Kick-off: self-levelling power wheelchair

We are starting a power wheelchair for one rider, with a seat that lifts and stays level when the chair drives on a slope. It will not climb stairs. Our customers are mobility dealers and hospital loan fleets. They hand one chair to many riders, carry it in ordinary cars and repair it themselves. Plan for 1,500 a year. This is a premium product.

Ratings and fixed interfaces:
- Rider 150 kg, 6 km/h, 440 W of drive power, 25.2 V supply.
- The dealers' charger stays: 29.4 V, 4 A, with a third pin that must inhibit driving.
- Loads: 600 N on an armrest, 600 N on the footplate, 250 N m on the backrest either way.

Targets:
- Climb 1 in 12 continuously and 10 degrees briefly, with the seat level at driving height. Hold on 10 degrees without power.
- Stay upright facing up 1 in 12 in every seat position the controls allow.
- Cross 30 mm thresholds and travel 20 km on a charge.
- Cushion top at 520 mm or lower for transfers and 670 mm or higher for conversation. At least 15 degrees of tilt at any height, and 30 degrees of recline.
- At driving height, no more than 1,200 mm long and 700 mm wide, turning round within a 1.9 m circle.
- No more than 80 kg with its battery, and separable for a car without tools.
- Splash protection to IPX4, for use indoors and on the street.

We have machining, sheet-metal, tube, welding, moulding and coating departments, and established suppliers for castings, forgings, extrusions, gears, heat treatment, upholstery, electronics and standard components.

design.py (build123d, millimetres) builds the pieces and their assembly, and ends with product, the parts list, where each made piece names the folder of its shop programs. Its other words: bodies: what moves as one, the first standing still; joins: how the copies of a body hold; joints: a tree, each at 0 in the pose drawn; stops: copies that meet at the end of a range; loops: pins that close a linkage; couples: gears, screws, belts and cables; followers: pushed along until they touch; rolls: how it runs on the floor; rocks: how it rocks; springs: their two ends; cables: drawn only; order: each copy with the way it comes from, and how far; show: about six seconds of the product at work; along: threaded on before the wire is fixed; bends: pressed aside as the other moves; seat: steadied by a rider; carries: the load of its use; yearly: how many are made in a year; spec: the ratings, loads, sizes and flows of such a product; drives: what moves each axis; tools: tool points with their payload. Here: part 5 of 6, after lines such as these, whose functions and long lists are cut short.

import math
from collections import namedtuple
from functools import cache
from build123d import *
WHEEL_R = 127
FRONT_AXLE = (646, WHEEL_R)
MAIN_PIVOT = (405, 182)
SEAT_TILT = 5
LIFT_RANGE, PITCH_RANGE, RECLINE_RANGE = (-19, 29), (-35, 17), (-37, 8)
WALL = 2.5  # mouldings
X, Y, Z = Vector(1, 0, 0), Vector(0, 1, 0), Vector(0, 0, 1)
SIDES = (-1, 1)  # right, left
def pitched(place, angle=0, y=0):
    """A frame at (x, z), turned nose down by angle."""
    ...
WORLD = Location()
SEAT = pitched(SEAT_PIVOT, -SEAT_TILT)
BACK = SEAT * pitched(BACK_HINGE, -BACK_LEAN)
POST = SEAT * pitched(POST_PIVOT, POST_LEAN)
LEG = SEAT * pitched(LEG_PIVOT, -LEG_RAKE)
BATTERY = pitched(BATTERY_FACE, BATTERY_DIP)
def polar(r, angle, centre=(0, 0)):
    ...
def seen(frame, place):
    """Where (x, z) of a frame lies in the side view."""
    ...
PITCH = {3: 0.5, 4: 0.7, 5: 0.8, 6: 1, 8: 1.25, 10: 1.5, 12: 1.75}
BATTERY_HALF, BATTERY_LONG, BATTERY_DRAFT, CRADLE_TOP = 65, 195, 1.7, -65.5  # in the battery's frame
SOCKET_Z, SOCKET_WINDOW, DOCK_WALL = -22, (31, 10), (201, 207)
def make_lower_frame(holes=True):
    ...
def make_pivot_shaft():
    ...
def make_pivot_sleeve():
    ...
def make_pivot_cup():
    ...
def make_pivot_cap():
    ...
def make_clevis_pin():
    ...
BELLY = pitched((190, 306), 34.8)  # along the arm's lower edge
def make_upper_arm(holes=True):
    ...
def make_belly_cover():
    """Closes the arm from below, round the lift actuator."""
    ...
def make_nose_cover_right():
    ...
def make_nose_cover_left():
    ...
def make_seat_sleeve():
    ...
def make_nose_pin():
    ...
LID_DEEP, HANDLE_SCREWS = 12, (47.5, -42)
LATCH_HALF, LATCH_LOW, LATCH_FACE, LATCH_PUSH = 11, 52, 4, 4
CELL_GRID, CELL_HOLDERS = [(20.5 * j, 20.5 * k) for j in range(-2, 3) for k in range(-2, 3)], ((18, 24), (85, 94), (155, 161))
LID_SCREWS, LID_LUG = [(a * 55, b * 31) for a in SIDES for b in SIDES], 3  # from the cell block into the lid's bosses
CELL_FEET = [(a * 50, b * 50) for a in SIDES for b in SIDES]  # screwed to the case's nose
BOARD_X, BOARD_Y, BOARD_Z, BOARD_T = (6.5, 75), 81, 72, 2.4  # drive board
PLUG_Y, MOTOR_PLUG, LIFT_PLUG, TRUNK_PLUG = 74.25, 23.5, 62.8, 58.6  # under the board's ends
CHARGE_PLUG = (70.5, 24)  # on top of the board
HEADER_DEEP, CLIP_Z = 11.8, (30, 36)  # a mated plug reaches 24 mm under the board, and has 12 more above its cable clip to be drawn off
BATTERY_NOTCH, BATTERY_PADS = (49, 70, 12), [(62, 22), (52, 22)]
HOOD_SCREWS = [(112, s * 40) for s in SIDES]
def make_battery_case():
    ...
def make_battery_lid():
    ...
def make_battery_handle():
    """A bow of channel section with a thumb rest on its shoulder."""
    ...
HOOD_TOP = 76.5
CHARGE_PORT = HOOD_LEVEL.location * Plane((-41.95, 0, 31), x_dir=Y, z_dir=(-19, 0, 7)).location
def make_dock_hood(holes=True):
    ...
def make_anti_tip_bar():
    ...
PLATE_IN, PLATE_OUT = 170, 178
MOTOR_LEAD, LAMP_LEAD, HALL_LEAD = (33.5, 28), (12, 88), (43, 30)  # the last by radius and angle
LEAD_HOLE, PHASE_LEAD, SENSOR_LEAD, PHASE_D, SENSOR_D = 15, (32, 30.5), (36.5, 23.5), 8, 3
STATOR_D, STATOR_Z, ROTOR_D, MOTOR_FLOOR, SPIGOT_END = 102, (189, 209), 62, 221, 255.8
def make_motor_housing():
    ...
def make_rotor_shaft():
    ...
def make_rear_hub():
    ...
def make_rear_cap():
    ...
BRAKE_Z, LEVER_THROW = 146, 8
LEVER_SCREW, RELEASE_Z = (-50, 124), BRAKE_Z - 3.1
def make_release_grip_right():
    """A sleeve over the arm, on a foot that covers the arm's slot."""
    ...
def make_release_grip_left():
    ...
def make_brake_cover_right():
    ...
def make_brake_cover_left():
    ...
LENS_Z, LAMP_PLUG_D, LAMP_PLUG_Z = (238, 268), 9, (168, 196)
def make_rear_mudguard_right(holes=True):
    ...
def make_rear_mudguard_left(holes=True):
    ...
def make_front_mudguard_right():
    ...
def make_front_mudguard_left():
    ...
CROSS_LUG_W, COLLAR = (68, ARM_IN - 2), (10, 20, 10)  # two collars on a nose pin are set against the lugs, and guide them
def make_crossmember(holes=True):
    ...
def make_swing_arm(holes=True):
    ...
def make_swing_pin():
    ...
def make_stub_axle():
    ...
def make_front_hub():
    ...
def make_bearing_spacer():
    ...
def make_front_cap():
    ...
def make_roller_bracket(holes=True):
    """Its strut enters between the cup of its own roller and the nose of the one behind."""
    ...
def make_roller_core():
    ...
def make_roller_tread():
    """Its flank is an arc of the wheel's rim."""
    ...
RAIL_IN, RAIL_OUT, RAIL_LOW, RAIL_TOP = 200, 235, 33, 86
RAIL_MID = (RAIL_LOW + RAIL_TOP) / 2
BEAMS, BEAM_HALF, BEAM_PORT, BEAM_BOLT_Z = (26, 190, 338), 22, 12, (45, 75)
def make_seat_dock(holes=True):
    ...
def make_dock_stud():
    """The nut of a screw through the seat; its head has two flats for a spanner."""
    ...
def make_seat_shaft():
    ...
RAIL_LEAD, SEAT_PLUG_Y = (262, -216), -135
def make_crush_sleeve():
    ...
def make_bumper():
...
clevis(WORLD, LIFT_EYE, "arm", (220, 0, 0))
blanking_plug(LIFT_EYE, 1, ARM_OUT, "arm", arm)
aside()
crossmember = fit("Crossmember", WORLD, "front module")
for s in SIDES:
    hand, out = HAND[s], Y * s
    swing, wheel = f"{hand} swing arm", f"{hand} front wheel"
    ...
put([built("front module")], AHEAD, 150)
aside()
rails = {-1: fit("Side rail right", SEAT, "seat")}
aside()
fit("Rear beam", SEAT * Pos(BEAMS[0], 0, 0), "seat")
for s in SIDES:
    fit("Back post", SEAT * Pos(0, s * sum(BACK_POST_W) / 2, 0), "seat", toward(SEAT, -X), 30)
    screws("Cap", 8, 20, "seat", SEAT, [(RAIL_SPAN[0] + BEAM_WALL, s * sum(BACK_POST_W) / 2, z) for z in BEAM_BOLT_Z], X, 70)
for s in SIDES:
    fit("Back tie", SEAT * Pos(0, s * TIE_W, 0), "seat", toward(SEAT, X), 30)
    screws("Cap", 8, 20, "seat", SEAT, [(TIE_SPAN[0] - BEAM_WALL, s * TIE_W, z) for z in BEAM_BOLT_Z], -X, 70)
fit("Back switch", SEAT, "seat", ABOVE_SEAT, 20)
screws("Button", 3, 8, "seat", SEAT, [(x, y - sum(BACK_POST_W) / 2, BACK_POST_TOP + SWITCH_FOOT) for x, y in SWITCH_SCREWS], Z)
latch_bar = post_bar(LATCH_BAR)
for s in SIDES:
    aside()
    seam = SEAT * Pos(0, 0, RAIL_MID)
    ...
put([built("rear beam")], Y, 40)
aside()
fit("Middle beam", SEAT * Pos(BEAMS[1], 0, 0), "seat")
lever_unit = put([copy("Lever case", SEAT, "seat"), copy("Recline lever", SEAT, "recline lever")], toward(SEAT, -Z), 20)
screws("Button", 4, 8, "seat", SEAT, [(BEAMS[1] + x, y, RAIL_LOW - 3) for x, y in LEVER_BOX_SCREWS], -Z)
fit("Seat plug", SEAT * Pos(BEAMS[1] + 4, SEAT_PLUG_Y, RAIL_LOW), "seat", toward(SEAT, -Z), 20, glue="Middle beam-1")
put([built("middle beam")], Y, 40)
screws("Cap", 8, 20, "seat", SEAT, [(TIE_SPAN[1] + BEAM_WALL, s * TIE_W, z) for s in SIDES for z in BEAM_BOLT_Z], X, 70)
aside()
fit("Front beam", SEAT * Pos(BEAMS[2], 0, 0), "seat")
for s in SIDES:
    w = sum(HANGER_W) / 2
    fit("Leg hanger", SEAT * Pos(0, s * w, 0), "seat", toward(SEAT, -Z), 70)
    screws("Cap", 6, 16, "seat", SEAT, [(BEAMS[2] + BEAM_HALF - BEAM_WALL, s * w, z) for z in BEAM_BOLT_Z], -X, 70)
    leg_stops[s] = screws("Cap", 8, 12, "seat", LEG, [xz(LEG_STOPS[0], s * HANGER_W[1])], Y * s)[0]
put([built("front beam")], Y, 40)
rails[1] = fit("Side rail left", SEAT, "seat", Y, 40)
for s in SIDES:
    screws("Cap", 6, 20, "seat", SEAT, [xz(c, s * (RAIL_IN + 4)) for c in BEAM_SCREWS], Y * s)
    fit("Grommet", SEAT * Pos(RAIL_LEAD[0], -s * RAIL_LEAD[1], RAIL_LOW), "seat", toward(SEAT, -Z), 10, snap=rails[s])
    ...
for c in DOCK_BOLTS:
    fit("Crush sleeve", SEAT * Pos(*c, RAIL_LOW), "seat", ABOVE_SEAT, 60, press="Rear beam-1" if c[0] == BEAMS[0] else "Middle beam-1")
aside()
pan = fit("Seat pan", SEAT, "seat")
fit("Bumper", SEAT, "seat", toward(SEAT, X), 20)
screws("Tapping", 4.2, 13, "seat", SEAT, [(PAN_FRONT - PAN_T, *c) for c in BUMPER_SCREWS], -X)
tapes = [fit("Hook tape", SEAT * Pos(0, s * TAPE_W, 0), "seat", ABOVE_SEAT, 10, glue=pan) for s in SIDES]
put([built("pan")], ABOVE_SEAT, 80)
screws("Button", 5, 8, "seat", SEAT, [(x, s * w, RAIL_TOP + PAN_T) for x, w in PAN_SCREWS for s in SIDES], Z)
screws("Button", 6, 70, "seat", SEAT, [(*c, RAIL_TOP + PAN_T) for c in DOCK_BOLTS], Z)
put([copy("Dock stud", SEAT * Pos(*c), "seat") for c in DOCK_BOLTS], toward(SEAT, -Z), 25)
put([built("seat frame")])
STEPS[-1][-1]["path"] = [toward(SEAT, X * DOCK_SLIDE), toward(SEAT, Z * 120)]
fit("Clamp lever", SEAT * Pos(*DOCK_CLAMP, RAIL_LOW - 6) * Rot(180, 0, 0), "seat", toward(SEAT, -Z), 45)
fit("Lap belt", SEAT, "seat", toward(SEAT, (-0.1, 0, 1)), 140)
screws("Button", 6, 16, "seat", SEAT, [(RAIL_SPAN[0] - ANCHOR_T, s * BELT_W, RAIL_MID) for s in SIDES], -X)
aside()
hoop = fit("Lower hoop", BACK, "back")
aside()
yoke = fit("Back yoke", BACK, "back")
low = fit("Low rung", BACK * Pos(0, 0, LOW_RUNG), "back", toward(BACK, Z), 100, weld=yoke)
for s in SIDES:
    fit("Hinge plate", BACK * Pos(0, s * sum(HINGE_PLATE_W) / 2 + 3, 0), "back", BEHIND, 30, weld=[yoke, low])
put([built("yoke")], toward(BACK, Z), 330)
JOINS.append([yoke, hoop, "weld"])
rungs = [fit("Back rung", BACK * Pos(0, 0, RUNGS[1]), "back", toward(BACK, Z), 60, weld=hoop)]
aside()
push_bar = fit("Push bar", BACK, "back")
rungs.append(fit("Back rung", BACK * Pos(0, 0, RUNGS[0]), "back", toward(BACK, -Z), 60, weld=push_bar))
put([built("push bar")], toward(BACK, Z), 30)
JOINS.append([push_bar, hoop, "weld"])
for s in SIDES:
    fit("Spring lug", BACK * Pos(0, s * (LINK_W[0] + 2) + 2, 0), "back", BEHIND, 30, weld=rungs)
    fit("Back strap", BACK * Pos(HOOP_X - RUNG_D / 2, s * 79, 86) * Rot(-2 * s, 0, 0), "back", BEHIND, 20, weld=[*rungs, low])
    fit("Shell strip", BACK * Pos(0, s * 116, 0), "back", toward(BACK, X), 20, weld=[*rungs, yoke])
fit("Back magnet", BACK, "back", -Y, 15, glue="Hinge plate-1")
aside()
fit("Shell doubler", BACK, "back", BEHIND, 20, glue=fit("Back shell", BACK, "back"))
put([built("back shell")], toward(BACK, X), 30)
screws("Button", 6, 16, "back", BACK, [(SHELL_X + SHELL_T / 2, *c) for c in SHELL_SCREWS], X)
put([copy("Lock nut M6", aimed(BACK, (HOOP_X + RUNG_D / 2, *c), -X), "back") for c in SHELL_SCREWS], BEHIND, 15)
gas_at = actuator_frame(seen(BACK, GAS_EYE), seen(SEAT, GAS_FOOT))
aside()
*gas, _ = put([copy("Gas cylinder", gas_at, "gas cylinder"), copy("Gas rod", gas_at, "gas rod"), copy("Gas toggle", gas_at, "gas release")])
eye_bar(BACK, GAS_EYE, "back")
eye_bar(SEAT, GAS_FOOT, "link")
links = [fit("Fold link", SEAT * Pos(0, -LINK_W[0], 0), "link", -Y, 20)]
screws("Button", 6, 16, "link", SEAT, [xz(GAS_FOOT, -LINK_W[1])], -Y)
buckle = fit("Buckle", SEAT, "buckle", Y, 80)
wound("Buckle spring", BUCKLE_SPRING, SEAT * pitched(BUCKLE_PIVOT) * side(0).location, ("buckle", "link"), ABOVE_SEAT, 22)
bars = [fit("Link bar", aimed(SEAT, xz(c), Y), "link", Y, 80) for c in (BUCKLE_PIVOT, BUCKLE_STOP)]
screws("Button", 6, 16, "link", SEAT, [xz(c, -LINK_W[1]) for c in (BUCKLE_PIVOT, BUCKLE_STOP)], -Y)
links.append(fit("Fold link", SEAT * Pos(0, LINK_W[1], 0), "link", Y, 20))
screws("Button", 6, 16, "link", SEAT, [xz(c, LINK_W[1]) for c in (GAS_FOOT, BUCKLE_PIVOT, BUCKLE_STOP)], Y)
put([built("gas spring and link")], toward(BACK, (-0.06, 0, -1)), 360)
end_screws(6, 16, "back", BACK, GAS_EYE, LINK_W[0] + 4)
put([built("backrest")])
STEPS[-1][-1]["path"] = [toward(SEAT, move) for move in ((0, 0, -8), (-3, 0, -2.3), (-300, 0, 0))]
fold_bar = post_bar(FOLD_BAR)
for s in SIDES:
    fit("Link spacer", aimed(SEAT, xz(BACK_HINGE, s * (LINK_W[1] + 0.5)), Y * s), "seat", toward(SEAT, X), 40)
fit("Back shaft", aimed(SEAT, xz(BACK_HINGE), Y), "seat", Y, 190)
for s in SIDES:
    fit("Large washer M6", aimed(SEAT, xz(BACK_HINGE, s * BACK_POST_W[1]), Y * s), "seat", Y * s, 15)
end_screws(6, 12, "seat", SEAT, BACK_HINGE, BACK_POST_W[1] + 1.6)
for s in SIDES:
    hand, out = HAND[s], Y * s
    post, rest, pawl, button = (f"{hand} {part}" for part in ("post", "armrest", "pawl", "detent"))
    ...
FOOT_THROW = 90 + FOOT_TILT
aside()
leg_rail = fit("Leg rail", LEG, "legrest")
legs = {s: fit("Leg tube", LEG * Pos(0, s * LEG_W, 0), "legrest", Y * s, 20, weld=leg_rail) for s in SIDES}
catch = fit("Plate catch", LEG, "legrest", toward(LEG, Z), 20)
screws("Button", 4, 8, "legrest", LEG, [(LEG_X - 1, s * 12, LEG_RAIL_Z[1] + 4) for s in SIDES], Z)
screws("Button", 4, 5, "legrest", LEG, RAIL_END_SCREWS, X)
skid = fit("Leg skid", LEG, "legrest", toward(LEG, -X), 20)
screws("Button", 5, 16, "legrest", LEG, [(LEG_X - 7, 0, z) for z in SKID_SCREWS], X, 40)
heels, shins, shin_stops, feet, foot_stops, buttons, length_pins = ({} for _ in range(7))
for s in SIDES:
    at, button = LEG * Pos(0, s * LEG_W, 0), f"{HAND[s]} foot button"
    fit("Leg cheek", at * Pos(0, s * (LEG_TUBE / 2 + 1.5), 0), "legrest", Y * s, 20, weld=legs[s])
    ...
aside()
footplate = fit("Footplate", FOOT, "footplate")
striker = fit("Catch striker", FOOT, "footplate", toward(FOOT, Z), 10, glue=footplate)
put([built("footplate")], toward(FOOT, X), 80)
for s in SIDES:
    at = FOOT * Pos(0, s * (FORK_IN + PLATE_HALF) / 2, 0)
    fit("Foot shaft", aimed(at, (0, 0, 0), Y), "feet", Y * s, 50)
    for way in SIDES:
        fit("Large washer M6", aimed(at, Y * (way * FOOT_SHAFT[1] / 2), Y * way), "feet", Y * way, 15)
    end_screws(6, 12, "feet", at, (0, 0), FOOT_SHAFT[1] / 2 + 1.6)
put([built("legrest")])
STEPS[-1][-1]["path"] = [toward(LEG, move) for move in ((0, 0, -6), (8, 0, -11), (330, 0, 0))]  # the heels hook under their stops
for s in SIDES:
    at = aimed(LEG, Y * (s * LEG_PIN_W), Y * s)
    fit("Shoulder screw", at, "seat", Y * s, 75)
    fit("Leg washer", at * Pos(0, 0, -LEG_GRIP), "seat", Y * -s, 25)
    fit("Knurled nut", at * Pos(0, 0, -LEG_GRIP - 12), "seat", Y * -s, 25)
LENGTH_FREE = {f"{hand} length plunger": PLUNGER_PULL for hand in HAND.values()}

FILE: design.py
FOLLOWERS = [{"joint": "legrest angle", "between": [skid, arm], "toward": 1}]
joint("legrest length", "legrest", "shins", point(LEG, (LEG_X, 0, LEG_PIN_Z)), toward(LEG, -Z), LEG_TRAVEL, "slide", [(shins[-1], shin_stops[-1])] * 2, holds_by=[length_pins[-1][1], shins[-1]], after=LENGTH_FREE)
joint("foot length", "shins", "feet", point(LEG, (LEG_X, 0, FOOT_BUTTON_Z)), toward(LEG, -Z), (-FOOT_TRAVEL, 0), "slide", [(feet[-1], shins[-1]), (feet[-1], foot_stops[-1])], holds_by=[buttons[-1][1], shins[-1]],
      after={"legrest length": LEG_TRAVEL[1], **LENGTH_FREE, **{f"{hand} foot button": BUTTON_PUSH for hand in HAND.values()}})
joint("footplate", "feet", "footplate", point(FOOT), Y, (-FOOT_THROW, 0), stops=[(striker, catch), (footplate, feet[-1])], holds_by="hand")

# Cushions and battery
aside()
fit("Seat foam", SEAT, "seat")
cover = fit("Seat cover", SEAT, "seat", ABOVE_SEAT, 90)
cloth = fit("Seat base cloth", SEAT, "seat", toward(SEAT, -Z), 20, sew=cover)
put([built("seat cushion")], toward(SEAT, X), 480)
JOINS += [[cloth, tape, "glue"] for tape in tapes]  # hook and loop, which peels off
fit("Back cushion", BACK, "back", toward(BACK, X), 220, glue="Back shell-1")  # hook and loop, which peels off
aside()
case = fit("Battery case", BATTERY, "battery")
fit("Battery plug", BATTERY, "battery", toward(BATTERY, -X), 210, glue=case)
aside()
lid = fit("Battery lid", BATTERY, "battery")
latch = put([copy("Latch case", BATTERY, "battery"), copy("Latch bolt", BATTERY, "battery latch")], toward(BATTERY, Z), 20)
fit("Battery handle", BATTERY, "battery", toward(BATTERY, -X), 30)
screws("Tapping", 4.2, 13, "battery", BATTERY, [(WALL, 0, z) for z in HANDLE_SCREWS], X)
fit("Cell block", BATTERY, "battery", toward(BATTERY, X), 20)
screws("Tapping", 4.2, 16, "battery", BATTERY, [(CELL_HOLDERS[0][0] + LID_LUG, *c) for c in LID_SCREWS], X, 190)
put([built("lid and cells")], toward(BATTERY, -X), 200)
screws("Button", 4, 12, "battery", BATTERY, [(BATTERY_LONG, *c) for c in CELL_FEET], X)  # they draw the pack shut: the handle carries it through the cell block
JOINS += [[latch[0], lid, "glue"], [lid, case, "glue"]]  # the lid's tongue is sealed with silicone
put([built("battery")], toward(BATTERY, -X), 230)

# The hood goes on last, when the board has been set up under power
aside()
hood = fit("Dock hood", BATTERY, "frame")
fit("Charging socket", BATTERY * CHARGE_PORT, "frame", toward(BATTERY * CHARGE_PORT, Z), 25, snap=hood)
put([built("hood")])
STEPS[-1][-1]["path"] = [toward(BATTERY, Z * 50), toward(BATTERY, X * -200)]
screws("Button", 4, 10, "frame", BATTERY, [(*c, HOOD_TOP) for c in HOOD_SCREWS], Z)
STEPS[-1][-1] = {"put": STEPS[-1][-1]["put"], "path": [toward(BATTERY, Z * 65), toward(BATTERY, X * -400)]}
joint("battery latch", "battery", "battery latch", point(BATTERY, (6, 0, 60)), toward(BATTERY, -Z), (0, LATCH_PUSH), "slide", [latch, latch], holds_by=latch)
joint("battery", "frame", "battery", point(BATTERY), toward(BATTERY, -X), (0, 210), "slide", [(case, "Battery socket-1")], comes_out=True, holds_by=[latch[1], hood], after={"battery latch": LATCH_PUSH})

def cable(d, *legs, finish="black rubber"):
    """Straight runs and bends of three diameters or more. A leg is (body, frame, corners); a corner's fourth number is its own radius."""
    stops = [(body, Vector(point(frame, tuple(p)[:3])), (*p, 3.4 * d)[3]) for body, frame, places in legs for p in places]
    ways = [(b[1] - a[1]).normalized() for a, b in zip(stops, stops[1:])]
    cuts = [0, *[stop[2] * math.tan(math.radians(u.get_angle(v)) / 2) for stop, u, v in zip(stops[1:], ways, ways[1:])], 0]
    room = [min(1, (b[1] - a[1]).length / max(c + e, 1e-9)) for a, b, c, e in zip(stops, stops[1:], cuts, cuts[1:])]
    through = []
    for k, (body, p, _) in enumerate(stops):
        reach = cuts[k] * min(room[max(k - 1, 0):k + 1])
        for way, along in ((k - 1, -reach), (k, reach)):
            if 0 <= way < len(ways) and (not through or math.dist(through[-1][1], p + ways[way] * along) > 1):
                through.append([body, point(WORLD, p + ways[way] * along), toward(WORLD, ways[way])])
    CABLES.append({"d": d, "finish": finish, "through": through})


# Rails
#   25.2 V, 30 A at most (the processor limits the battery's current): battery, its protection board and 40 A fuse -> dock socket -> 2 x 4.5 mm cores -> drive board -> relay K1 -> motor bridges
#   29.4 V, 4 A: charging socket and its 5 A fuse -> 4 mm lead -> 3-pole plug and 6.3 A fuse on the drive board; the charger's third pin inhibits all drives
#   24 V, 3 A: fuse on the drive board -> seat trunk -> the hand controller's power latch, which draws nothing while it is off
#   RUN, 24 V, 1.5 A: from that latch back to relay K1, the brakes, the brake lamps and every regulator
#   12 V, 0.2 A: gate drivers.  5 V, 0.5 A: Hall sensors, actuator encoders, CAN.  3.3 V, 0.2 A: processor, position memory, tilt sensor
# Loads and inputs
#   Wheel motors, 220 W each, 26 A for 10 s: three half bridges, 8 mm lead of 6 x 1.3 mm2, two cores a phase and one on each 13 A pin, joined at the winding; Hall board and thermistor, 3 mm lead;
#     brake and the switch of its release, 3 mm lead; brake lamp, 2.5 mm lead to its own socket in the mudguard; one 16-pole plug a side
#     A shunt behind the capacitors gives each winding's current, driving and braking, and a comparator shuts the bridge down beyond 30 A either way.
#     Braking returns 15 A at most to the battery; above 29.2 V the processor shorts the windings instead and holds the chair to a crawl
#   Lift actuator and its encoder: two half bridges, 6 mm lead, 6-pole plug. Both actuators are homed on their end switches, and their counts are kept in the position memory
#   Pitch actuator and its encoder, whose 5 V outputs are divided to 3.2 V: two half bridges, 6 mm lead; it shares a 14-pole plug with the 7 mm seat trunk
#   Seat plug: 3 mm leads to the lamps, switched on the low side; 2.5 mm lead from the back switch; 4 mm lead with 24 V, CAN, RUN and that switch to the hand controller
#   Hand controller: 2 mm leads to socket, joystick, keypad and display. Its stop key drops RUN: K1 opens, the gate drivers go dead and the brakes fall in, whatever the processor does
#   Joystick: two mirrored outputs an axis on a 6-pole plug; if a pair doesn't add up to the supply, the controller drops RUN
# Limits, with the 150 kg rider
#   Back switch closed: the seat tilts 20 degrees from level at most, and the chair stands 11 degrees or more from tipping backward; it drives at a crawl while tilted
#   Back switch open (reclined over 12 degrees, folded, or its lead broken): the seat returns to level and the wheels are braked; once level, it stands 15 degrees or more from tipping, but until the back has a lock, only 6 for about 4 s if the back is let down during full tilt
CABLES, PLUG_Z = [], BOARD_Z - HEADER_DEEP
cable(4, ("frame", BATTERY * CHARGE_PORT, [(0, 0, -14), (0, 0, -30)]), ("frame", BATTERY, [(34, -42, 100), (12, -40, 92), (12, 2, 90), (CHARGE_PLUG[0] - 20, CHARGE_PLUG[1] - 14, 104), (*CHARGE_PLUG, 104), (*CHARGE_PLUG, BOARD_Z + BOARD_T + 16)]))
for (x, y), s, finish in zip(BATTERY_PADS, (1, -1), ("red rubber", "black rubber")):
    cable(4.5, ("battery", BATTERY, [(170, -9 * s, SOCKET_Z), (BATTERY_LONG - 12, -9 * s, SOCKET_Z)]), finish=finish)
    notch, lane = BATTERY_NOTCH[0] + 2.5 * s, 77 + 2.5 * s
    cable(4.5, ("frame", BATTERY, [(DOCK_WALL[1] + 5, -9 * s, SOCKET_Z), (233 + 3 * s, -9 * s, SOCKET_Z), (233 + 3 * s, lane, 6), (notch, lane, 6), (notch, lane - 2, 95), (x, y, 95), (x, y, BOARD_Z + BOARD_T)]), finish=finish)

for s in SIDES:
    mount, spots = f"{HAND[s]} drive", lambda *places: [(x, s * w, WHEEL_R + y) for x, y, w in places]
    from_plug = lambda along, low, out: ("frame", BATTERY, [(MOTOR_PLUG + along, s * PLUG_Y, PLUG_Z), (MOTOR_PLUG + along, s * PLUG_Y, low + 14), (50, s * out, low)])
    hall = polar(*HALL_LEAD)
    cable(PHASE_D, from_plug(0, -6, 86), (mount, WORLD, spots((-2, 37, 96), (2, 37, 122), (*PHASE_LEAD, 146), (*PHASE_LEAD, STATOR_Z[0] - 6))))
    cable(SENSOR_D, from_plug(-8.4, -13, 86), (mount, WORLD, spots((-4, 29, 96), (0, 29, 124), (*SENSOR_LEAD, 150), (*SENSOR_LEAD, 181), (*hall, 187), (*hall, 217.6), (*polar(41.5, HALL_LEAD[1] + 13 * s), 217.8))))
    cable(3, from_plug(-12.6, -17, 84), (mount, WORLD, spots((-7, 27, 96), (-3, 27, 122), (27, 6, 130), (27, 6, BRAKE_Z))))
    x, y = LAMP_LEAD
    cable(2.5, from_plug(8.4, 5, 88), (mount, WORLD, spots((0, 45, 96), (3, 45, 122), (x, y, 150), (x, y, LAMP_PLUG_Z[0]))))
    cable(2.5, (mount, WORLD, spots((x, y, LAMP_PLUG_Z[1]), (x, y, 207), (x, 124, 209), (x, 153, 230), (x, 154, sum(LENS_Z) / 2), (x, 165.3, sum(LENS_Z) / 2))))
forward = lambda x, s, z, y: ("frame", BATTERY, [(x, s * PLUG_Y, PLUG_Z), (x, s * PLUG_Y, z), (210, s * y, z)])
cable(6, forward(LIFT_PLUG, 1, 14, 77), ("frame", WORLD, [(165, 76, 108), (232, 76, 104)]), ("lift case", lift_at, [(-20, 72, 60), (-20, 38, 60)]))
cable(6, forward(LIFT_PLUG, -1, 14, 72), ("frame", WORLD, [(165, -60, 108), (298, -60, 102), (316, -60, 150), (372, -62, 156)]), ("arm", WORLD, [(440, -66, 160), (462, -52, 186)]), ("pitch case", pitch_at, [(0, -44, 8), (0, -44, 27)]))
SEAT_SOCKET = SEAT * Pos(BEAMS[1] + 4, SEAT_PLUG_Y, RAIL_LOW - 14)
cable(7, forward(TRUNK_PLUG - 8, -1, 6, 79), ("frame", WORLD, [(160, -75, 109), (297, -73, 103), (314, -73, 152), (385, -73, 160, 28)]), ("arm", WORLD, [(389, -73, 208, 28)]),
      ("arm", BELLY, [(120, -73, 30), (-40, -73, 28)]), ("arm", WORLD, [(122, -62, 412)]), ("seat", SEAT, [(60, -26, 12), (61, -26, 60), (100, -68, 50), (102, SEAT_PLUG_Y, 40), (136, SEAT_PLUG_Y, 19)]), ("seat", SEAT_SOCKET, [(-36, 0, 0)]))
for s in SIDES:
    from_socket = lambda k, *places: ("seat", SEAT, [(230, SEAT_PLUG_Y + 2 * s, 19 + 2 * k), (250 + 3 * k, SEAT_PLUG_Y + 2 * s, 19 + 2 * k),
                                                     *[(250 + 3 * k, y, z) for y, z in ((-128, 48), (160, 48))] * (s > 0), (256 + 3 * k, s * 190, 19), *[(x, s * w, z) for x, w, z in places]])
    x, w = RAIL_LEAD[0], -RAIL_LEAD[1]
    lamp = polar(44, 250, CORNER_CENTRE)
    cable(3, from_socket(0, (x + 2, w, 19), (x + 2, w, 48), (366, w, 43)))
    cable(3, from_socket(-1, (x - 2, w, 17), (x - 2, w, 48), (0, w + 1, 43), (-16, w - 8, 56), (lamp[0], -lamp[1], RAIL_MID)))
    cable(3, from_socket(1, (274, 200, 22), (276, 262, 22), (286, HEADLAMP[1], HEADLAMP[2]), HEADLAMP))
cable(2.5, ("seat", SEAT, [(SWITCH_X, -94.5, 166), (SWITCH_X, -105, 166), (-64, -103, 162), (-67, -92.5, 140), (-68, -92.5, 100), (-30, -92.5, 80), (-3, -100, 35), (-3, -150, 27), (248, -150, 27), (248, SEAT_PLUG_Y + 3, 23), (230, SEAT_PLUG_Y, 22)]))
right_pad, right_post = PAD * Pos(0, -POST_W, 0), POST * Pos(0, -POST_W, 0)
cable(4, ("seat", SEAT, [(230, SEAT_PLUG_Y, 16), (256, SEAT_PLUG_Y - 4, 14), (256, -165, -18), (215, -170, 12), (118, -172, 12), (112, -248, 2, 30), (150, -248, 40, 45)]),
      ("right armrest", right_post, [(34, 12, 70, 45), (2, 13, 96), (2, 13, 196), (-28, 13, 214)]), ("right armrest", right_pad, [(-48, 3, -10), (-56, 0, 13), (-99, 0, 15)]))
cable(4, ("right armrest", right_pad, [PLUG_AT + PLUG_WAY * 52, (*(PLUG_AT + PLUG_WAY * 98), 17), (-132, -3, -87, 22), (-70, -11, -16, 90), (-30, -9.5, -6, 60), (24, -9.5, -6, 60), (76, -16, -20, 200), (156, -18, -9, 200)]),
      ("controller", CONTROL, [(-24, 0, 17, 60), (11.6, 0, 17, 12.2), (11.6, -27, 21, 12.2), (48, -27, 24), (CONTROL_SOCKET[0] - 2.5, -19, 24)]))
for way in ([(45, 2, 24), (66.5, 2, 24)], [(90, 2, 37), (90, 3, 25.4)], [point(SCREEN.location, (-18, 0, -5)), (144, -4, 34), (134, -7, 24), (117.5, -7, 24)]):
    cable(2, ("controller", CONTROL, way), finish="grey plastic")
cable(5, ("recline lever", SEAT, [(181, -205, 10)]), ("seat", SEAT, [(110, -205, 10, 60), (20, -120, 24, 60), (-84, -56, 24, 40)]), ("link", SEAT, [(-128, -52, 100, 80)]),
      ("gas rod", gas_at, [(22, -56, GAS_LENGTH - 158, 28), (20, 0, GAS_LENGTH - 158, 28)]), ("gas release", gas_at, [(20, 0, GAS_TOGGLE[1] - 3.3)]))


# ---------------------------------------------------------------- pieces
A356, AL5052, AL6061, AL6063 = "aluminium A356", "aluminium 5052-H32", "aluminium 6061-T6", "aluminium 6063-T6"  # the castings are heat-treated to T6 before they are machined
S235, S355, C45, ALLOY_STEEL = "mild steel S235", "structural steel S355", "steel C45", "alloy steel 42CrMo4"  # 42CrMo4 bar comes hardened and tempered
FREE_STEEL, STAINLESS, ACETAL, ASA = "free-cutting steel 11SMnPb30", "stainless steel 303", "acetal (POM)", "ASA"
BLACK, ANODISED, ZINC, FABRIC, RUBBER = "#1d1e20 paint", "#202124 anodised", "zinc steel", "#1b1c1e fabric", "#2e2f31 rubber"
PLASTIC, GREY, YELLOW, AMBER = "#222325 plastic", "#38393b plastic", "#f7b500 plastic", "#f29a0c plastic"
LIFT_UNIT = "linear actuator 24 V 7 kN, stroke 105, self-locking worm and screw, bushed eyes 14, end switches, two-channel Hall encoder"
PITCH_UNIT = "linear actuator 24 V 6 kN, stroke 95, self-locking screw, bushed eyes 14, end switches, two-channel Hall encoder"
MOTOR_UNIT = "frameless brushless motor 102 x 20, 24 V 220 W, 2.3 N m at 1000 rpm, with thermistor"
REDUCER = "planetary reducer set 8:1, module 1, 12/42/96 teeth"
BRAKE_UNIT = "spring-applied brake 24 V 10 W, 6 N m, with hand release and its microswitch"
TORSION_UNIT = "bonded rubber torsion spring unit 40 x 80, 13 N m a degree, 15 N m preload, with end stops and square drive 24"
HUB_UNIT = "double-row angular contact ball bearing 3008-2RS 40x68x21"
SWIVEL_UNIT = "indexing swivel 24 x 20 with keyed sleeve and square spigot 10, tapped M6, 100 degrees, 3 N m"
LEVER_UNIT = "spring-loaded release lever with Bowden cable for a locking gas spring"
SHOCK_UNIT = "coil-over shock absorber 125 mm, 260 N/mm, with preload ring"
GAS_UNIT = "locking gas spring 28/10, stroke 65, 300 N, locking force 6 kN, with release head"
DETENT_UNIT = "spring-loaded pull detent, 5 mm pin, oval plate"
PLUNGER_UNIT = "spring-loaded index plunger M10, 5 mm pin, with rest position"
BUTTON_UNIT = "spring button 12 x 15, 9 mm pin"
LATCH_UNIT = "spring-loaded slide latch 22 x 13, 4 mm throw"


def tapped(d, places, start, end):
    return [{"male": False, "d": d, "pitch": PITCH[d], "from": [*c, start], "to": [*c, end]} for c in places]


BLACK_SCREWS = ["Button screw M4x12"]  # in the battery's nose
PIECES = {
    "Lower frame": {"folder": "lower_frame", "material": A356, "finish": BLACK},
    "Upper arm": {"folder": "upper_arm", "material": A356, "finish": BLACK},
    "Crossmember": {"folder": "crossmember", "material": A356, "finish": BLACK},
    "Swing arm": {"folder": "swing_arm", "material": A356, "finish": BLACK},
    "Seat dock": {"folder": "seat_dock", "material": A356, "finish": BLACK},
    "Motor housing": {"folder": "motor_housing", "material": A356, "finish": BLACK},
    "Rear hub": {"folder": "rear_hub", "material": A356, "finish": "aluminium"},
    "Front hub": {"folder": "front_hub", "material": A356, "finish": "aluminium"},
    "Roller bracket": {"folder": "roller_bracket", "material": ALLOY_STEEL, "finish": "blackened steel"},
    "Pivot shaft": {"folder": "pivot_shaft", "material": C45, "finish": "blackened steel"},
    "Seat shaft": {"folder": "seat_shaft", "material": C45, "finish": "blackened steel"},
    "Nose pin": {"folder": "nose_pin", "material": C45, "finish": ZINC},
    "Swing pin": {"folder": "swing_pin", "material": C45, "finish": ZINC},
    "Clevis pin": {"folder": "clevis_pin", "material": ALLOY_STEEL, "finish": ZINC},
    "Rotor shaft": {"folder": "rotor_shaft", "material": ALLOY_STEEL, "finish": "steel"},
    "Stub axle": {"folder": "stub_axle", "material": C45, "finish": ZINC},
    "Anti-tip bar": {"folder": "anti_tip_bar", "material": AL6061, "finish": ANODISED},
    "Pivot cup": {"folder": "pivot_cup", "material": AL6061, "finish": "aluminium"},
    "Back shaft": {"folder": "back_shaft", "material": ALLOY_STEEL, "finish": ZINC},
    "Post bar": {"folder": "post_bar", "material": ALLOY_STEEL, "finish": "blackened steel"},
    "Link bar": {"folder": "link_bar", "material": FREE_STEEL, "finish": "blackened steel"},
    "Foot shaft": {"folder": "foot_shaft", "material": STAINLESS, "finish": "stainless steel"},
    "Link spacer": {"folder": "link_spacer", "material": ACETAL, "finish": PLASTIC},
    "Eye spacer": {"folder": "eye_spacer", "material": ACETAL, "finish": PLASTIC},
    "Pivot sleeve": {"folder": "pivot_sleeve", "material": STAINLESS, "finish": "stainless steel"},
    "Seat sleeve": {"folder": "seat_sleeve", "material": STAINLESS, "finish": "stainless steel"},
    "Bearing spacer": {"folder": "bearing_spacer", "material": FREE_STEEL, "finish": "blackened steel"},
    "Dock stud": {"folder": "dock_stud", "material": FREE_STEEL, "finish": ZINC},
    "Roller stud": {"folder": "roller_stud", "material": "case-hardening steel 16MnCr5", "finish": "steel"},
    "Crush sleeve": {"folder": "crush_sleeve", "material": AL6061, "finish": "aluminium"},
    "Plunger boss": {"folder": "plunger_boss", "material": AL6061, "finish": BLACK},
    "Pawl pin": {"folder": "pawl_pin", "material": STAINLESS, "finish": "stainless steel"},
    "Post stud": {"folder": "post_stud", "material": S355, "finish": BLACK},
    "Eye bar": {"folder": "eye_bar", "material": ALLOY_STEEL, "finish": "blackened steel"},
    "Pivot cap": {"folder": "pivot_cap", "material": ASA, "finish": PLASTIC},
    "Rear cap": {"folder": "rear_cap", "material": ASA, "finish": GREY},
    "Front cap": {"folder": "front_cap", "material": ASA, "finish": GREY},
    "Belly cover": {"folder": "belly_cover", "material": ASA, "finish": PLASTIC},
    "Nose cover right": {"folder": "nose_cover_right", "material": ASA, "finish": PLASTIC},
    "Nose cover left": {"folder": "nose_cover_left", "material": ASA, "finish": PLASTIC},
    "Dock hood": {"folder": "dock_hood", "material": "ABS V0", "finish": PLASTIC},
    "Battery case": {"folder": "battery_case", "material": "PC-ABS V0", "finish": PLASTIC},
    "Battery lid": {"folder": "battery_lid", "material": "PC-ABS V0", "finish": PLASTIC},
    "Battery handle": {"folder": "battery_handle", "material": "PA6-GF30", "finish": PLASTIC},
    "Brake cover right": {"folder": "brake_cover_right", "material": ASA, "finish": PLASTIC},
    "Brake cover left": {"folder": "brake_cover_left", "material": ASA, "finish": PLASTIC},
    "Release grip right": {"folder": "release_grip_right", "material": ASA, "finish": YELLOW},
    "Release grip left": {"folder": "release_grip_left", "material": ASA, "finish": YELLOW},
    "Rear mudguard right": {"folder": "rear_mudguard_right", "material": ASA, "finish": PLASTIC},
    "Rear mudguard left": {"folder": "rear_mudguard_left", "material": ASA, "finish": PLASTIC},
    "Front mudguard right": {"folder": "front_mudguard_right", "material": ASA, "finish": PLASTIC},
    "Front mudguard left": {"folder": "front_mudguard_left", "material": ASA, "finish": PLASTIC},
    "Roller core": {"folder": "roller_core", "material": "PA6-GF30", "finish": PLASTIC},
    "Roller tread": {"folder": "roller_tread", "material": "rubber NR", "finish": RUBBER},
    "Bumper": {"folder": "bumper", "material": ASA, "finish": PLASTIC},
    "Indicator lens right": {"folder": "indicator_lens_right", "material": "PC", "finish": AMBER},
    "Indicator lens left": {"folder": "indicator_lens_left", "material": "PC", "finish": AMBER},
    "Tail corner right": {"folder": "tail_corner_right", "material": ASA, "finish": PLASTIC},
    "Tail corner left": {"folder": "tail_corner_left", "material": ASA, "finish": PLASTIC},
    "Pawl grip": {"folder": "pawl_grip", "material": ASA, "finish": YELLOW},
    "Arm tray": {"folder": "arm_tray", "material": ASA, "finish": PLASTIC},
    "Arm pad": {"folder": "arm_pad", "material": "foam", "finish": RUBBER},
    "Seat foam": {"folder": "seat_foam", "material": "foam", "finish": "#e6dfc8 plastic"},
    "Seat cover": {"folder": "seat_cover", "material": "fabric", "finish": FABRIC},
    "Seat base cloth": {"folder": "seat_base_cloth", "material": "fabric", "finish": FABRIC},
    "Controller shell right": {"folder": "controller_shell_right", "material": "PC-ABS", "finish": PLASTIC},
    "Controller shell left": {"folder": "controller_shell_left", "material": "PC-ABS", "finish": PLASTIC},
    "Dock bridge": {"folder": "dock_bridge", "material": AL5052, "finish": ANODISED},
    "Anti-tip arm right": {"folder": "anti_tip_arm_right", "material": S355, "finish": BLACK},
    "Anti-tip arm left": {"folder": "anti_tip_arm_left", "material": S355, "finish": BLACK},
    "Drive plate": {"folder": "drive_plate", "material": AL6061, "finish": ANODISED},
    "Rim ring": {"folder": "rim_ring", "material": AL5052, "finish": ANODISED},
    "Nose latch": {"folder": "nose_latch", "material": S235, "finish": BLACK},
    "Seat pan": {"folder": "seat_pan", "material": AL5052, "finish": BLACK},
    "Back post": {"folder": "back_post", "material": AL6061, "finish": ANODISED},
    "Back tie": {"folder": "back_tie", "material": AL6061, "finish": ANODISED},
    "Fold link": {"folder": "fold_link", "material": S355, "finish": BLACK},
    "Buckle": {"folder": "buckle", "material": S355, "finish": BLACK},
    "Hinge plate": {"folder": "hinge_plate", "material": S235, "finish": BLACK},
    "Spring lug": {"folder": "spring_lug", "material": S355, "finish": BLACK},
    "Back strap": {"folder": "back_strap", "material": S235, "finish": BLACK},
    "Shell strip": {"folder": "shell_strip", "material": S235, "finish": BLACK},
    "Back shell": {"folder": "back_shell", "material": AL5052, "finish": BLACK},
    "Shell doubler": {"folder": "shell_doubler", "material": AL5052, "finish": BLACK},
    "Arm slide": {"folder": "arm_slide", "material": AL6061, "finish": ANODISED},
    "Lead clip": {"folder": "lead_clip", "material": AL5052, "finish": ANODISED},
    "Arm pawl": {"folder": "arm_pawl", "material": "stainless steel 304", "finish": "stainless steel"},
    "Arm spine": {"folder": "arm_spine", "material": S355, "finish": ZINC},
    "Controller bar": {"folder": "controller_bar", "material": AL6061, "finish": ANODISED},
    "Controller hanger": {"folder": "controller_hanger", "material": AL6061, "finish": ANODISED},
    "Leg hanger": {"folder": "leg_hanger", "material": AL6061, "finish": ANODISED},
    "Leg cheek": {"folder": "leg_cheek", "material": AL6061, "finish": BLACK},
    "Leg heel": {"folder": "leg_heel", "material": AL6061, "finish": BLACK},
    "Leg skid": {"folder": "leg_skid", "material": ACETAL, "finish": PLASTIC},
    "Footplate": {"folder": "footplate", "material": A356, "finish": BLACK},
    "Foot bar": {"folder": "foot_bar", "material": AL6061, "finish": ANODISED},
    "Catch striker": {"folder": "catch_striker", "material": S235, "finish": BLACK},
    "Post bracket": {"folder": "post_bracket", "material": S355, "finish": BLACK},
    "Post stop": {"folder": "post_stop", "material": S355, "finish": BLACK},
    "Side rail right": {"folder": "side_rail_right", "material": AL6063, "finish": ANODISED},
    "Side rail left": {"folder": "side_rail_left", "material": AL6063, "finish": ANODISED},
    "Rear beam": {"folder": "rear_beam", "material": AL6063, "finish": ANODISED},
    "Middle beam": {"folder": "middle_beam", "material": AL6063, "finish": ANODISED},
    "Front beam": {"folder": "front_beam", "material": AL6063, "finish": ANODISED},
    "Arm post right": {"folder": "arm_post_right", "material": AL6061, "finish": ANODISED},
    "Arm post left": {"folder": "arm_post_left", "material": AL6061, "finish": ANODISED},
    "Leg tube": {"folder": "leg_tube", "material": AL6061, "finish": BLACK},
    "Leg rail": {"folder": "leg_rail", "material": AL6061, "finish": BLACK},
    "Back rung": {"folder": "back_rung", "material": S235, "finish": BLACK},
    "Low rung": {"folder": "low_rung", "material": S235, "finish": BLACK},
    "Shin tube right": {"folder": "shin_tube_right", "material": AL6061, "finish": ANODISED},
    "Shin tube left": {"folder": "shin_tube_left", "material": AL6061, "finish": ANODISED},
    "Push bar": {"folder": "push_bar", "material": S235, "finish": BLACK},
    "Lower hoop": {"folder": "lower_hoop", "material": S235, "finish": BLACK},
    "Back yoke": {"folder": "back_yoke", "material": S235, "finish": BLACK},
    "Drive board": {"folder": "drive_board", "material": "FR4", "finish": "green plastic"},
    "Hall board": {"folder": "hall_board", "material": "FR4", "finish": "green plastic"},
    "Controller board": {"folder": "controller_board", "material": "FR4", "finish": "green plastic"},
    "Lift actuator": {"bought": LIFT_UNIT, "material": "aluminium", "finish": PLASTIC, "grams": 1650},
    "Lift rod": {"bought": LIFT_UNIT, "material": "stainless steel", "finish": "stainless steel", "grams": 300},
    "Pitch actuator": {"bought": PITCH_UNIT, "material": "aluminium", "finish": PLASTIC, "grams": 1750},
    "Pitch rod": {"bought": PITCH_UNIT, "material": "stainless steel", "finish": "stainless steel", "grams": 300},
    "Stator": {"bought": MOTOR_UNIT, "material": "steel", "finish": "copper", "grams": 820},
    "Rotor": {"bought": MOTOR_UNIT, "material": "steel", "finish": "steel", "grams": 270},
    "Sun gear": {"bought": REDUCER, "material": "steel", "finish": "steel", "grams": 10},
    "Planet carrier": {"bought": REDUCER, "material": "steel", "finish": "steel", "grams": 110},
    "Planet": {"bought": REDUCER, "material": "steel", "finish": "steel", "grams": 80},
    "Ring gear": {"bought": REDUCER, "material": "steel", "finish": "steel", "grams": 430},
    "Brake": {"bought": BRAKE_UNIT, "material": "steel", "finish": ZINC, "grams": 520},
    "Brake disc": {"bought": BRAKE_UNIT, "material": "steel", "finish": "steel", "grams": 40},
    "Release arm right": {"bought": BRAKE_UNIT, "material": "steel", "finish": ZINC, "grams": 60, "threads": tapped(3, [LEVER_SCREW], RELEASE_Z, BRAKE_Z - 0.1)},
    "Release arm left": {"bought": BRAKE_UNIT, "material": "steel", "finish": ZINC, "grams": 60, "threads": tapped(3, [(LEVER_SCREW[0], -LEVER_SCREW[1])], RELEASE_Z, BRAKE_Z - 0.1)},
    "Torsion housing": {"bought": TORSION_UNIT, "material": "aluminium", "finish": BLACK, "grams": 210},
    "Torsion core": {"bought": TORSION_UNIT, "material": "steel", "finish": ZINC, "grams": 400, "threads": tapped(12, [(0, 0)], PLATE_OUT - 0.5, PLATE_OUT - 32)},
    "Rotor bearing inner": {"bought": "BEARING 6001"},
    "Rotor bearing outer": {"bought": "BEARING 6001"},
    "Front bearing inner": {"bought": "BEARING 6202"},
    "Front bearing outer": {"bought": "BEARING 6202"},
    "Hub bearing inner": {"bought": HUB_UNIT, "material": "steel", "finish": "steel", "grams": 100},
    "Hub bearing outer": {"bought": HUB_UNIT, "material": "steel", "finish": "steel", "grams": 160},
    "Circlip": {"bought": "internal circlip DIN 472 68 x 2.5", "material": "spring steel", "finish": "blackened steel", "grams": 16},
    "Hub seal": {"bought": "lip seal 44x52x4 NBR", "material": "rubber NBR", "finish": RUBBER, "grams": 4},
    "Needle cup": {"bought": "drawn cup needle bearing HK1012, sealed", "material": "steel", "finish": "steel", "grams": 4.5},
    "Thrust washer": {"bought": "dry thrust washer 10x18x1", "material": "bronze", "finish": "bronze", "grams": 1.4},
    "Tyre": {"bought": "solid tyre 10 x 2 with elastic core and drive ribs", "material": "rubber", "finish": RUBBER, "grams": 950},
    "Anti-tip roller": {"bought": "polyurethane wheel 50 x 20, plain bore 10", "material": "TPU", "finish": RUBBER, "grams": 42},
    "Shock body": {"bought": SHOCK_UNIT, "material": "steel", "finish": "blackened steel", "grams": 230},
    "Shock rod": {"bought": SHOCK_UNIT, "material": "steel", "finish": "blackened steel", "grams": 80},
    "Gas cylinder": {"bought": GAS_UNIT, "material": "steel", "finish": BLACK, "grams": 400},
    "Gas rod": {"bought": GAS_UNIT, "material": "steel", "finish": ZINC, "grams": 150},
    "Gas toggle": {"bought": GAS_UNIT, "material": "steel", "finish": ZINC, "grams": 8},
    "Lever case": {"bought": LEVER_UNIT, "material": "PA6", "finish": PLASTIC, "grams": 130},
    "Recline lever": {"bought": LEVER_UNIT, "material": "steel", "finish": PLASTIC, "grams": 90},
    "Swivel stud": {"bought": SWIVEL_UNIT, "material": "steel", "finish": "blackened steel", "grams": 38, "threads": tapped(6, [(0, 0)], SWIVEL_TOP - 0.5, 0.5)},
    "Swivel sleeve": {"bought": SWIVEL_UNIT, "material": "steel", "finish": "blackened steel", "grams": 36},
    "Clamp lever": {"bought": "adjustable clamping lever M8x40", "material": "zinc", "finish": BLACK, "grams": 70, "threads": [{"male": True, "d": 8, "pitch": PITCH[8], "from": [0, 0, 0], "to": [0, 0, -40]}]},
    "Shoulder screw": {"bought": "shoulder screw ISO 7379, 10 x 50, M8", "material": "steel", "finish": ZINC, "grams": 45, "threads": [{"male": True, "d": 8, "pitch": PITCH[8], "from": [0, 0, -LEG_GRIP], "to": [0, 0, -LEG_GRIP - 13]}]},
    "Knurled nut": {"bought": "self-locking knurled nut M8, 26 across", "material": "PA6", "finish": PLASTIC, "grams": 10, "threads": tapped(8, [(0, 0)], 0, 12)},
    "Leg washer": {"bought": "nylon spacer 10x16x3", "material": "PA6", "finish": PLASTIC, "grams": 1},
    "Shaft collar": {"bought": "shaft collar DIN 705, 10x20x10", "material": "steel", "finish": ZINC, "grams": 18,
                     "threads": [{"male": False, "d": 5, "pitch": PITCH[5], "from": [COLLAR[0] / 2, 0, COLLAR[2] / 2], "to": [COLLAR[1] / 2, 0, COLLAR[2] / 2]}]},
    "Set screw M5x5": {"bought": "ISO4026 M5x5"},
    "Bend relief": {"bought": "bend relief for a 7 mm hole, lead 4", "material": "rubber", "finish": RUBBER, "grams": 1},
    "Cell block": {"bought": "Li-ion block 7S7P of 49 cells 18650 in holders with four M4 feet, 25.2 V 23.8 Ah, with protection board, thermistor and 40 A fuse", "material": "steel", "finish": "blue plastic", "grams": 2580,
                   "threads": [{"male": False, "d": 4, "pitch": PITCH[4], "from": [BATTERY_LONG - WALL, *c], "to": [BATTERY_LONG - 15, *c]} for c in CELL_FEET]},
    "Battery plug": {"bought": "blind-mate drawer plug, 3 blades, 40 A, with two guide pins", "material": "PA6", "finish": PLASTIC, "grams": 22},
    "Battery socket": {"bought": "blind-mate drawer socket, 3 poles, 40 A, floating mount, with screw terminals", "material": "PA6", "finish": PLASTIC, "grams": 32},
    "Charging socket": {"bought": "snap-in charging socket, 3 poles with drive inhibit, 30 V, with shutter, 5 A fuse and plugged lead", "material": "PA6", "finish": PLASTIC, "grams": 6},
    "Seat plug": {"bought": "keyed latching circular connector, 12 poles, with clip", "material": "PA6", "finish": PLASTIC, "grams": 35},
    "Lamp plug": {"bought": "sealed snap-in panel socket for a 9 mm hole, 2 poles, with keyed plug", "material": "PA6", "finish": PLASTIC, "grams": 3},
    "Back switch": {"bought": "reed switch 24 x 12 with screw foot, sensing at its end, normally open, on at 4 mT, off at 3 mT, 0.5 A, with lead", "material": "PA6", "finish": PLASTIC, "grams": 12},
    "Back magnet": {"bought": "neodymium magnet 6 x 6", "material": "steel", "finish": "blackened steel", "grams": 1.3},
    "Controller plug": {"bought": "metal push-pull connector, 6 poles, with panel socket M12x1 and dust cap", "material": "brass", "finish": "chrome", "grams": 32, "threads": [{"male": True, "d": 12, "pitch": 1, "from": [0, 0, 0], "to": [0, 0, -7]}]},
    "Joystick": {"bought": "Hall joystick, 2 axes with two mirrored outputs each, 5 V, with knob and boot", "material": "PA6", "finish": RUBBER, "grams": 90, "threads": tapped(5, [(x - STICK_X, 0) for x in STICK_SCREWS], WALL + 0.4, 16)},
    "Display": {"bought": "colour display 2 inch on a 51 x 47 carrier, with cover glass, 3.3 V", "material": "glass", "finish": "#b9bcc2 plastic", "grams": 28},
    "Keypad": {"bought": "membrane keypad, 6 keys with power and stop", "material": "PET", "finish": GREY, "grams": 6},
    "Thumb screw": {"bought": "wing screw M5x32", "material": "steel", "finish": "blackened steel", "grams": 10, "threads": [{"male": True, "d": 5, "pitch": 0.8, "from": [0, 0, 0], "to": [0, 0, -32]}]},
    "Headlamp right": {"bought": "LED headlamp 24 V 5 W, right-hand foot", "material": "aluminium", "finish": BLACK, "grams": 150},
    "Headlamp left": {"bought": "LED headlamp 24 V 5 W, left-hand foot", "material": "aluminium", "finish": BLACK, "grams": 150},
    "Indicator LED": {"bought": "LED indicator module 24 V 1 W", "material": "PC", "finish": "white plastic", "grams": 5},
    "Corner lamp": {"bought": "curved LED position lamp 24 V 1 W", "material": "PC", "finish": "#d9d9de plastic", "grams": 20},
    "Brake lamp": {"bought": "curved LED brake lamp 24 V 1 W", "material": "PC", "finish": "#b3121f plastic", "grams": 18},
    "Back cushion": {"bought": "contoured wheelchair back cushion, memory foam in a fabric cover", "material": "foam", "finish": FABRIC, "grams": 950},
    "Lap belt": {"bought": "lap belt, 38 mm polyester webbing with push-button buckle and two anchor plates", "material": "PET", "finish": FABRIC, "grams": 135},
    "Hook tape": {"bought": "self-adhesive hook tape 50 wide", "material": "fabric", "finish": FABRIC, "grams": 8},
    "Plate catch": {"bought": "magnetic catch 44 x 45, 40 N", "material": "PA6", "finish": PLASTIC, "grams": 20},
    "Detent plate": {"bought": DETENT_UNIT, "material": "PA6", "finish": PLASTIC, "grams": 6},
    "Detent button": {"bought": DETENT_UNIT, "material": "steel", "finish": PLASTIC, "grams": 6},
    "Plunger body": {"bought": PLUNGER_UNIT, "material": "steel", "finish": "blackened steel", "grams": 18, "threads": [{"male": True, "d": 10, "pitch": PITCH[10], "from": [0, 0, 0], "to": [0, 0, -PLUNGER_BOSS[2]]}]},
    "Plunger pin": {"bought": PLUNGER_UNIT, "material": "steel", "finish": PLASTIC, "grams": 8},
    "Tube plug": {"bought": "ribbed plug for square tube 25x25x2", "material": "PP", "finish": PLASTIC, "grams": 2},
    "Grommet": {"bought": "grommet for a 12 mm hole in a 4 mm wall, bore 8", "material": "rubber", "finish": RUBBER, "grams": 1},
    "Pivot bush": {"bought": "flanged dry bush 20x23x20", "material": "bronze", "finish": "bronze", "grams": 19},
    "Seat bush": {"bought": "flanged dry bush 14x16x12", "material": "bronze", "finish": "bronze", "grams": 7},
    "Swing bush": {"bought": "flanged dry bush 12x14x12", "material": "bronze", "finish": "bronze", "grams": 6},
    "Shin glide": {"bought": "domed acetal glide for square tube, 16.5 inside", "material": "acetal (POM)", "finish": PLASTIC, "grams": 2},
    "Blanking plug": {"bought": "rubber blanking plug for a 19 mm hole", "material": "rubber EPDM", "finish": PLASTIC, "grams": 1},
    "Standoff": {"bought": "STANDOFF M3x6"},
    "Clinch nut": {"bought": "CLINCH M4"},
    "E-clip": {"bought": "DIN6799 12"},
    "Dowel 6x16": {"bought": "ISO2338 6x16"},
    "Shim": {"bought": "shim ring DIN 988, 14x20x1", "material": "steel", "finish": "steel", "grams": 1},
    "Dowel 5x16": {"bought": "ISO2338 5x16"},
    "Dowel 4x12": {"bought": "ISO2338 4x12"},
    "Black washer M6": {"bought": "washer 6.4x16x1.6", "material": "steel", "finish": "blackened steel", "grams": 2},
    "Large washer M12": {"bought": "large washer ISO 7093, 13x37x3", "material": "steel", "finish": ZINC, "grams": 22},
    "Large washer M6": {"bought": "large washer ISO 7093, 6.4x18x1.6", "material": "steel", "finish": ZINC, "grams": 3},
    "Large washer M8": {"bought": "large washer ISO 7093, 8.4x24x2", "material": "steel", "finish": ZINC, "grams": 6},
    "Axle washer": {"bought": "washer 8.4x20x2", "material": "steel", "finish": ZINC, "grams": 4},
    "Lock nut M6": {"bought": "ISO7040 M6"},
    "Lock nut M8": {"bought": "ISO7040 M8"},
    "Socket nut": {"bought": "slotted ring nut M12x1", "material": "brass", "finish": "chrome", "grams": 2, "threads": [{"male": False, "d": 12, "pitch": 1, "from": [0, 0, 0], "to": [0, 0, 3]}]},
    "Button sleeve": {"bought": BUTTON_UNIT, "material": "stainless steel", "finish": "stainless steel", "grams": 6},
    "Foot button": {"bought": BUTTON_UNIT, "material": "stainless steel", "finish": "stainless steel", "grams": 3},
    "Latch case": {"bought": LATCH_UNIT, "material": "PA6", "finish": PLASTIC, "grams": 3},
    "Latch bolt": {"bought": LATCH_UNIT, "material": "PA6", "finish": PLASTIC, "grams": 2},
    "Buckle spring": {"bought": "torsion spring, wire 1.2, 14.2 outside, 5.5 turns, legs 33, fitted with 60 degrees of preload", "material": "spring steel", "finish": ZINC, "grams": 3, "flexible": True},
    "Latch spring": {"bought": "torsion spring, wire 1.6, 14.8 outside, 5.5 turns, legs 62 and 84, fitted with 45 degrees of preload", "material": "spring steel", "finish": ZINC, "grams": 6, "flexible": True},
    "Lead seal": {"bought": "split sealing insert for a 15 mm hole, leads 8 and 3", "material": "rubber EPDM", "finish": RUBBER, "grams": 1},
    "Gap pad": {"bought": "self-adhesive thermal gap pad 63 x 10 x 4, 3 W/mK", "material": "silicone", "finish": "grey plastic", "grams": 7},
    "Cable clip 6": {"bought": "self-adhesive cable clip for 6 mm", "material": "PA6", "finish": PLASTIC, "grams": 1},
    "Cable clip 7": {"bought": "self-adhesive cable clip for 7 mm", "material": "PA6", "finish": PLASTIC, "grams": 1},
    "Cable clip 8": {"bought": "self-adhesive cable clip for 8 mm", "material": "PA6", "finish": PLASTIC, "grams": 1},
    "Wave washer M8": {"bought": "DIN137 M8"},
    "Dowel 8x12": {"bought": "ISO2338 8x12"},
    "Dowel 6x20": {"bought": "ISO2338 6x20"},
    **{name: {"bought": f"{ {'Cap': 'ISO4762 M', 'Button': 'ISO7380 M', 'Tapping': 'TAPPING '}[kind]}{d}x{length}", "finish": "blackened steel" if name in BLACK_SCREWS else ZINC} for name, (kind, d, length) in SCREWS.items()},
}

def posture(lift, tilt):
    """The arm opened by lift with all four wheels on the floor, and the seat tilted back."""
    x, z = seen(pitched(MAIN_PIVOT, lift) * pitched(MAIN_PIVOT).inverse(), FRONT_AXLE)
    rock = math.degrees(math.atan2(z - WHEEL_R, x)) - 0.15 * bool(lift)
    return {"lift": lift, "rock": round(rock, 2), "seat pitch": round(SEAT_TILT - tilt - lift - rock, 2)}

SHOW = [{"move": {"roll": 500}, "light": True, "seconds": 1.5},
        {"move": posture(26, SEAT_TILT), "seconds": 1.5},
        {"move": posture(20, 20), "seconds": 0.8},
        {"move": {**posture(20, 0), "recline lever": RECLINE_PUSH}, "seconds": 0.8},
        {"move": {"back fold": 0, "recline": -25}, "seconds": 0.7},
        {"move": {"back fold": 0, "recline": 0}, "seconds": 0.6},
        {"move": {**posture(0, SEAT_TILT), "recline lever": 0}, "seconds": 1},
        {"move": {**posture(LIFT_RANGE[0], SEAT_TILT), "controller swing": -70}, "seconds": 1.3},
        {"move": {**posture(0, SEAT_TILT), "controller swing": 0}, "seconds": 1},
        {"move": {"roll": 0}, "seconds": 1}]

if __name__ == "__main__":
    assembly = Compound(children=[
        *[at * make_lower_frame() for at in PLACES["Lower frame"]],  # Lower frame
        *[at * make_upper_arm() for at in PLACES["Upper arm"]],  # Upper arm
        *[at * make_crossmember() for at in PLACES["Crossmember"]],  # Crossmember
        *[at * make_swing_arm() for at in PLACES["Swing arm"]],  # Swing arm
        *[at * make_seat_dock() for at in PLACES["Seat dock"]],  # Seat dock
        *[at * make_motor_housing() for at in PLACES["Motor housing"]],  # Motor housing
        *[at * make_rear_hub() for at in PLACES["Rear hub"]],  # Rear hub
        *[at * make_front_hub() for at in PLACES["Front hub"]],  # Front hub
        *[at * make_roller_bracket() for at in PLACES["Roller bracket"]],  # Roller bracket
        *[at * make_pivot_shaft() for at in PLACES["Pivot shaft"]],  # Pivot shaft
        *[at * make_seat_shaft() for at in PLACES["Seat shaft"]],  # Seat shaft
        *[at * make_nose_pin() for at in PLACES["Nose pin"]],  # Nose pin
        *[at * make_swing_pin() for at in PLACES["Swing pin"]],  # Swing pin
        *[at * make_clevis_pin() for at in PLACES["Clevis pin"]],  # Clevis pin
        *[at * make_rotor_shaft() for at in PLACES["Rotor shaft"]],  # Rotor shaft
        *[at * make_stub_axle() for at in PLACES["Stub axle"]],  # Stub axle
        *[at * make_anti_tip_bar() for at in PLACES["Anti-tip bar"]],  # Anti-tip bar
        *[at * make_pivot_cup() for at in PLACES["Pivot cup"]],  # Pivot cup
        *[at * make_back_shaft() for at in PLACES["Back shaft"]],  # Back shaft
        *[at * make_post_bar() for at in PLACES["Post bar"]],  # Post bar
        *[at * make_link_bar() for at in PLACES["Link bar"]],  # Link bar
        *[at * make_foot_shaft() for at in PLACES["Foot shaft"]],  # Foot shaft
        *[at * make_link_spacer() for at in PLACES["Link spacer"]],  # Link spacer
        *[at * make_eye_spacer() for at in PLACES["Eye spacer"]],  # Eye spacer
        *[at * make_pivot_sleeve() for at in PLACES["Pivot sleeve"]],  # Pivot sleeve
        *[at * make_seat_sleeve() for at in PLACES["Seat sleeve"]],  # Seat sleeve
        *[at * make_bearing_spacer() for at in PLACES["Bearing spacer"]],  # Bearing spacer
        *[at * make_dock_stud() for at in PLACES["Dock stud"]],  # Dock stud
        *[at * make_crush_sleeve() for at in PLACES["Crush sleeve"]],  # Crush sleeve
        *[at * make_plunger_boss() for at in PLACES["Plunger boss"]],  # Plunger boss
        *[at * make_pawl_pin() for at in PLACES["Pawl pin"]],  # Pawl pin
        *[at * make_post_stud() for at in PLACES["Post stud"]],  # Post stud
        *[at * make_eye_bar() for at in PLACES["Eye bar"]],  # Eye bar
        *[at * make_pivot_cap() for at in PLACES["Pivot cap"]],  # Pivot cap
        *[at * make_rear_cap() for at in PLACES["Rear cap"]],  # Rear cap
        *[at * make_front_cap() for at in PLACES["Front cap"]],  # Front cap
        *[at * make_belly_cover() for at in PLACES["Belly cover"]],  # Belly cover
        *[at * make_nose_cover_right() for at in PLACES["Nose cover right"]],  # Nose cover right
        *[at * make_nose_cover_left() for at in PLACES["Nose cover left"]],  # Nose cover left
        *[at * make_dock_hood() for at in PLACES["Dock hood"]],  # Dock hood
        *[at * make_battery_case() for at in PLACES["Battery case"]],  # Battery case
        *[at * make_battery_lid() for at in PLACES["Battery lid"]],  # Battery lid
        *[at * make_battery_handle() for at in PLACES["Battery handle"]],  # Battery handle
        *[at * make_brake_cover_right() for at in PLACES["Brake cover right"]],  # Brake cover right
        *[at * make_brake_cover_left() for at in PLACES["Brake cover left"]],  # Brake cover left
        *[at * make_release_grip_right() for at in PLACES["Release grip right"]],  # Release grip right
        *[at * make_release_grip_left() for at in PLACES["Release grip left"]],  # Release grip left
        *[at * make_rear_mudguard_right() for at in PLACES["Rear mudguard right"]],  # Rear mudguard right
        *[at * make_rear_mudguard_left() for at in PLACES["Rear mudguard left"]],  # Rear mudguard left
        *[at * make_front_mudguard_right() for at in PLACES["Front mudguard right"]],  # Front mudguard right
        *[at * make_front_mudguard_left() for at in PLACES["Front mudguard left"]],  # Front mudguard left
        *[at * make_roller_core() for at in PLACES["Roller core"]],  # Roller core
        *[at * make_roller_tread() for at in PLACES["Roller tread"]],  # Roller tread
        *[at * make_bumper() for at in PLACES["Bumper"]],  # Bumper
        *[at * make_indicator_lens_right() for at in PLACES["Indicator lens right"]],  # Indicator lens right
        *[at * make_indicator_lens_left() for at in PLACES["Indicator lens left"]],  # Indicator lens left
        *[at * make_tail_corner_right() for at in PLACES["Tail corner right"]],  # Tail corner right
        *[at * make_tail_corner_left() for at in PLACES["Tail corner left"]],  # Tail corner left
        *[at * make_pawl_grip() for at in PLACES["Pawl grip"]],  # Pawl grip
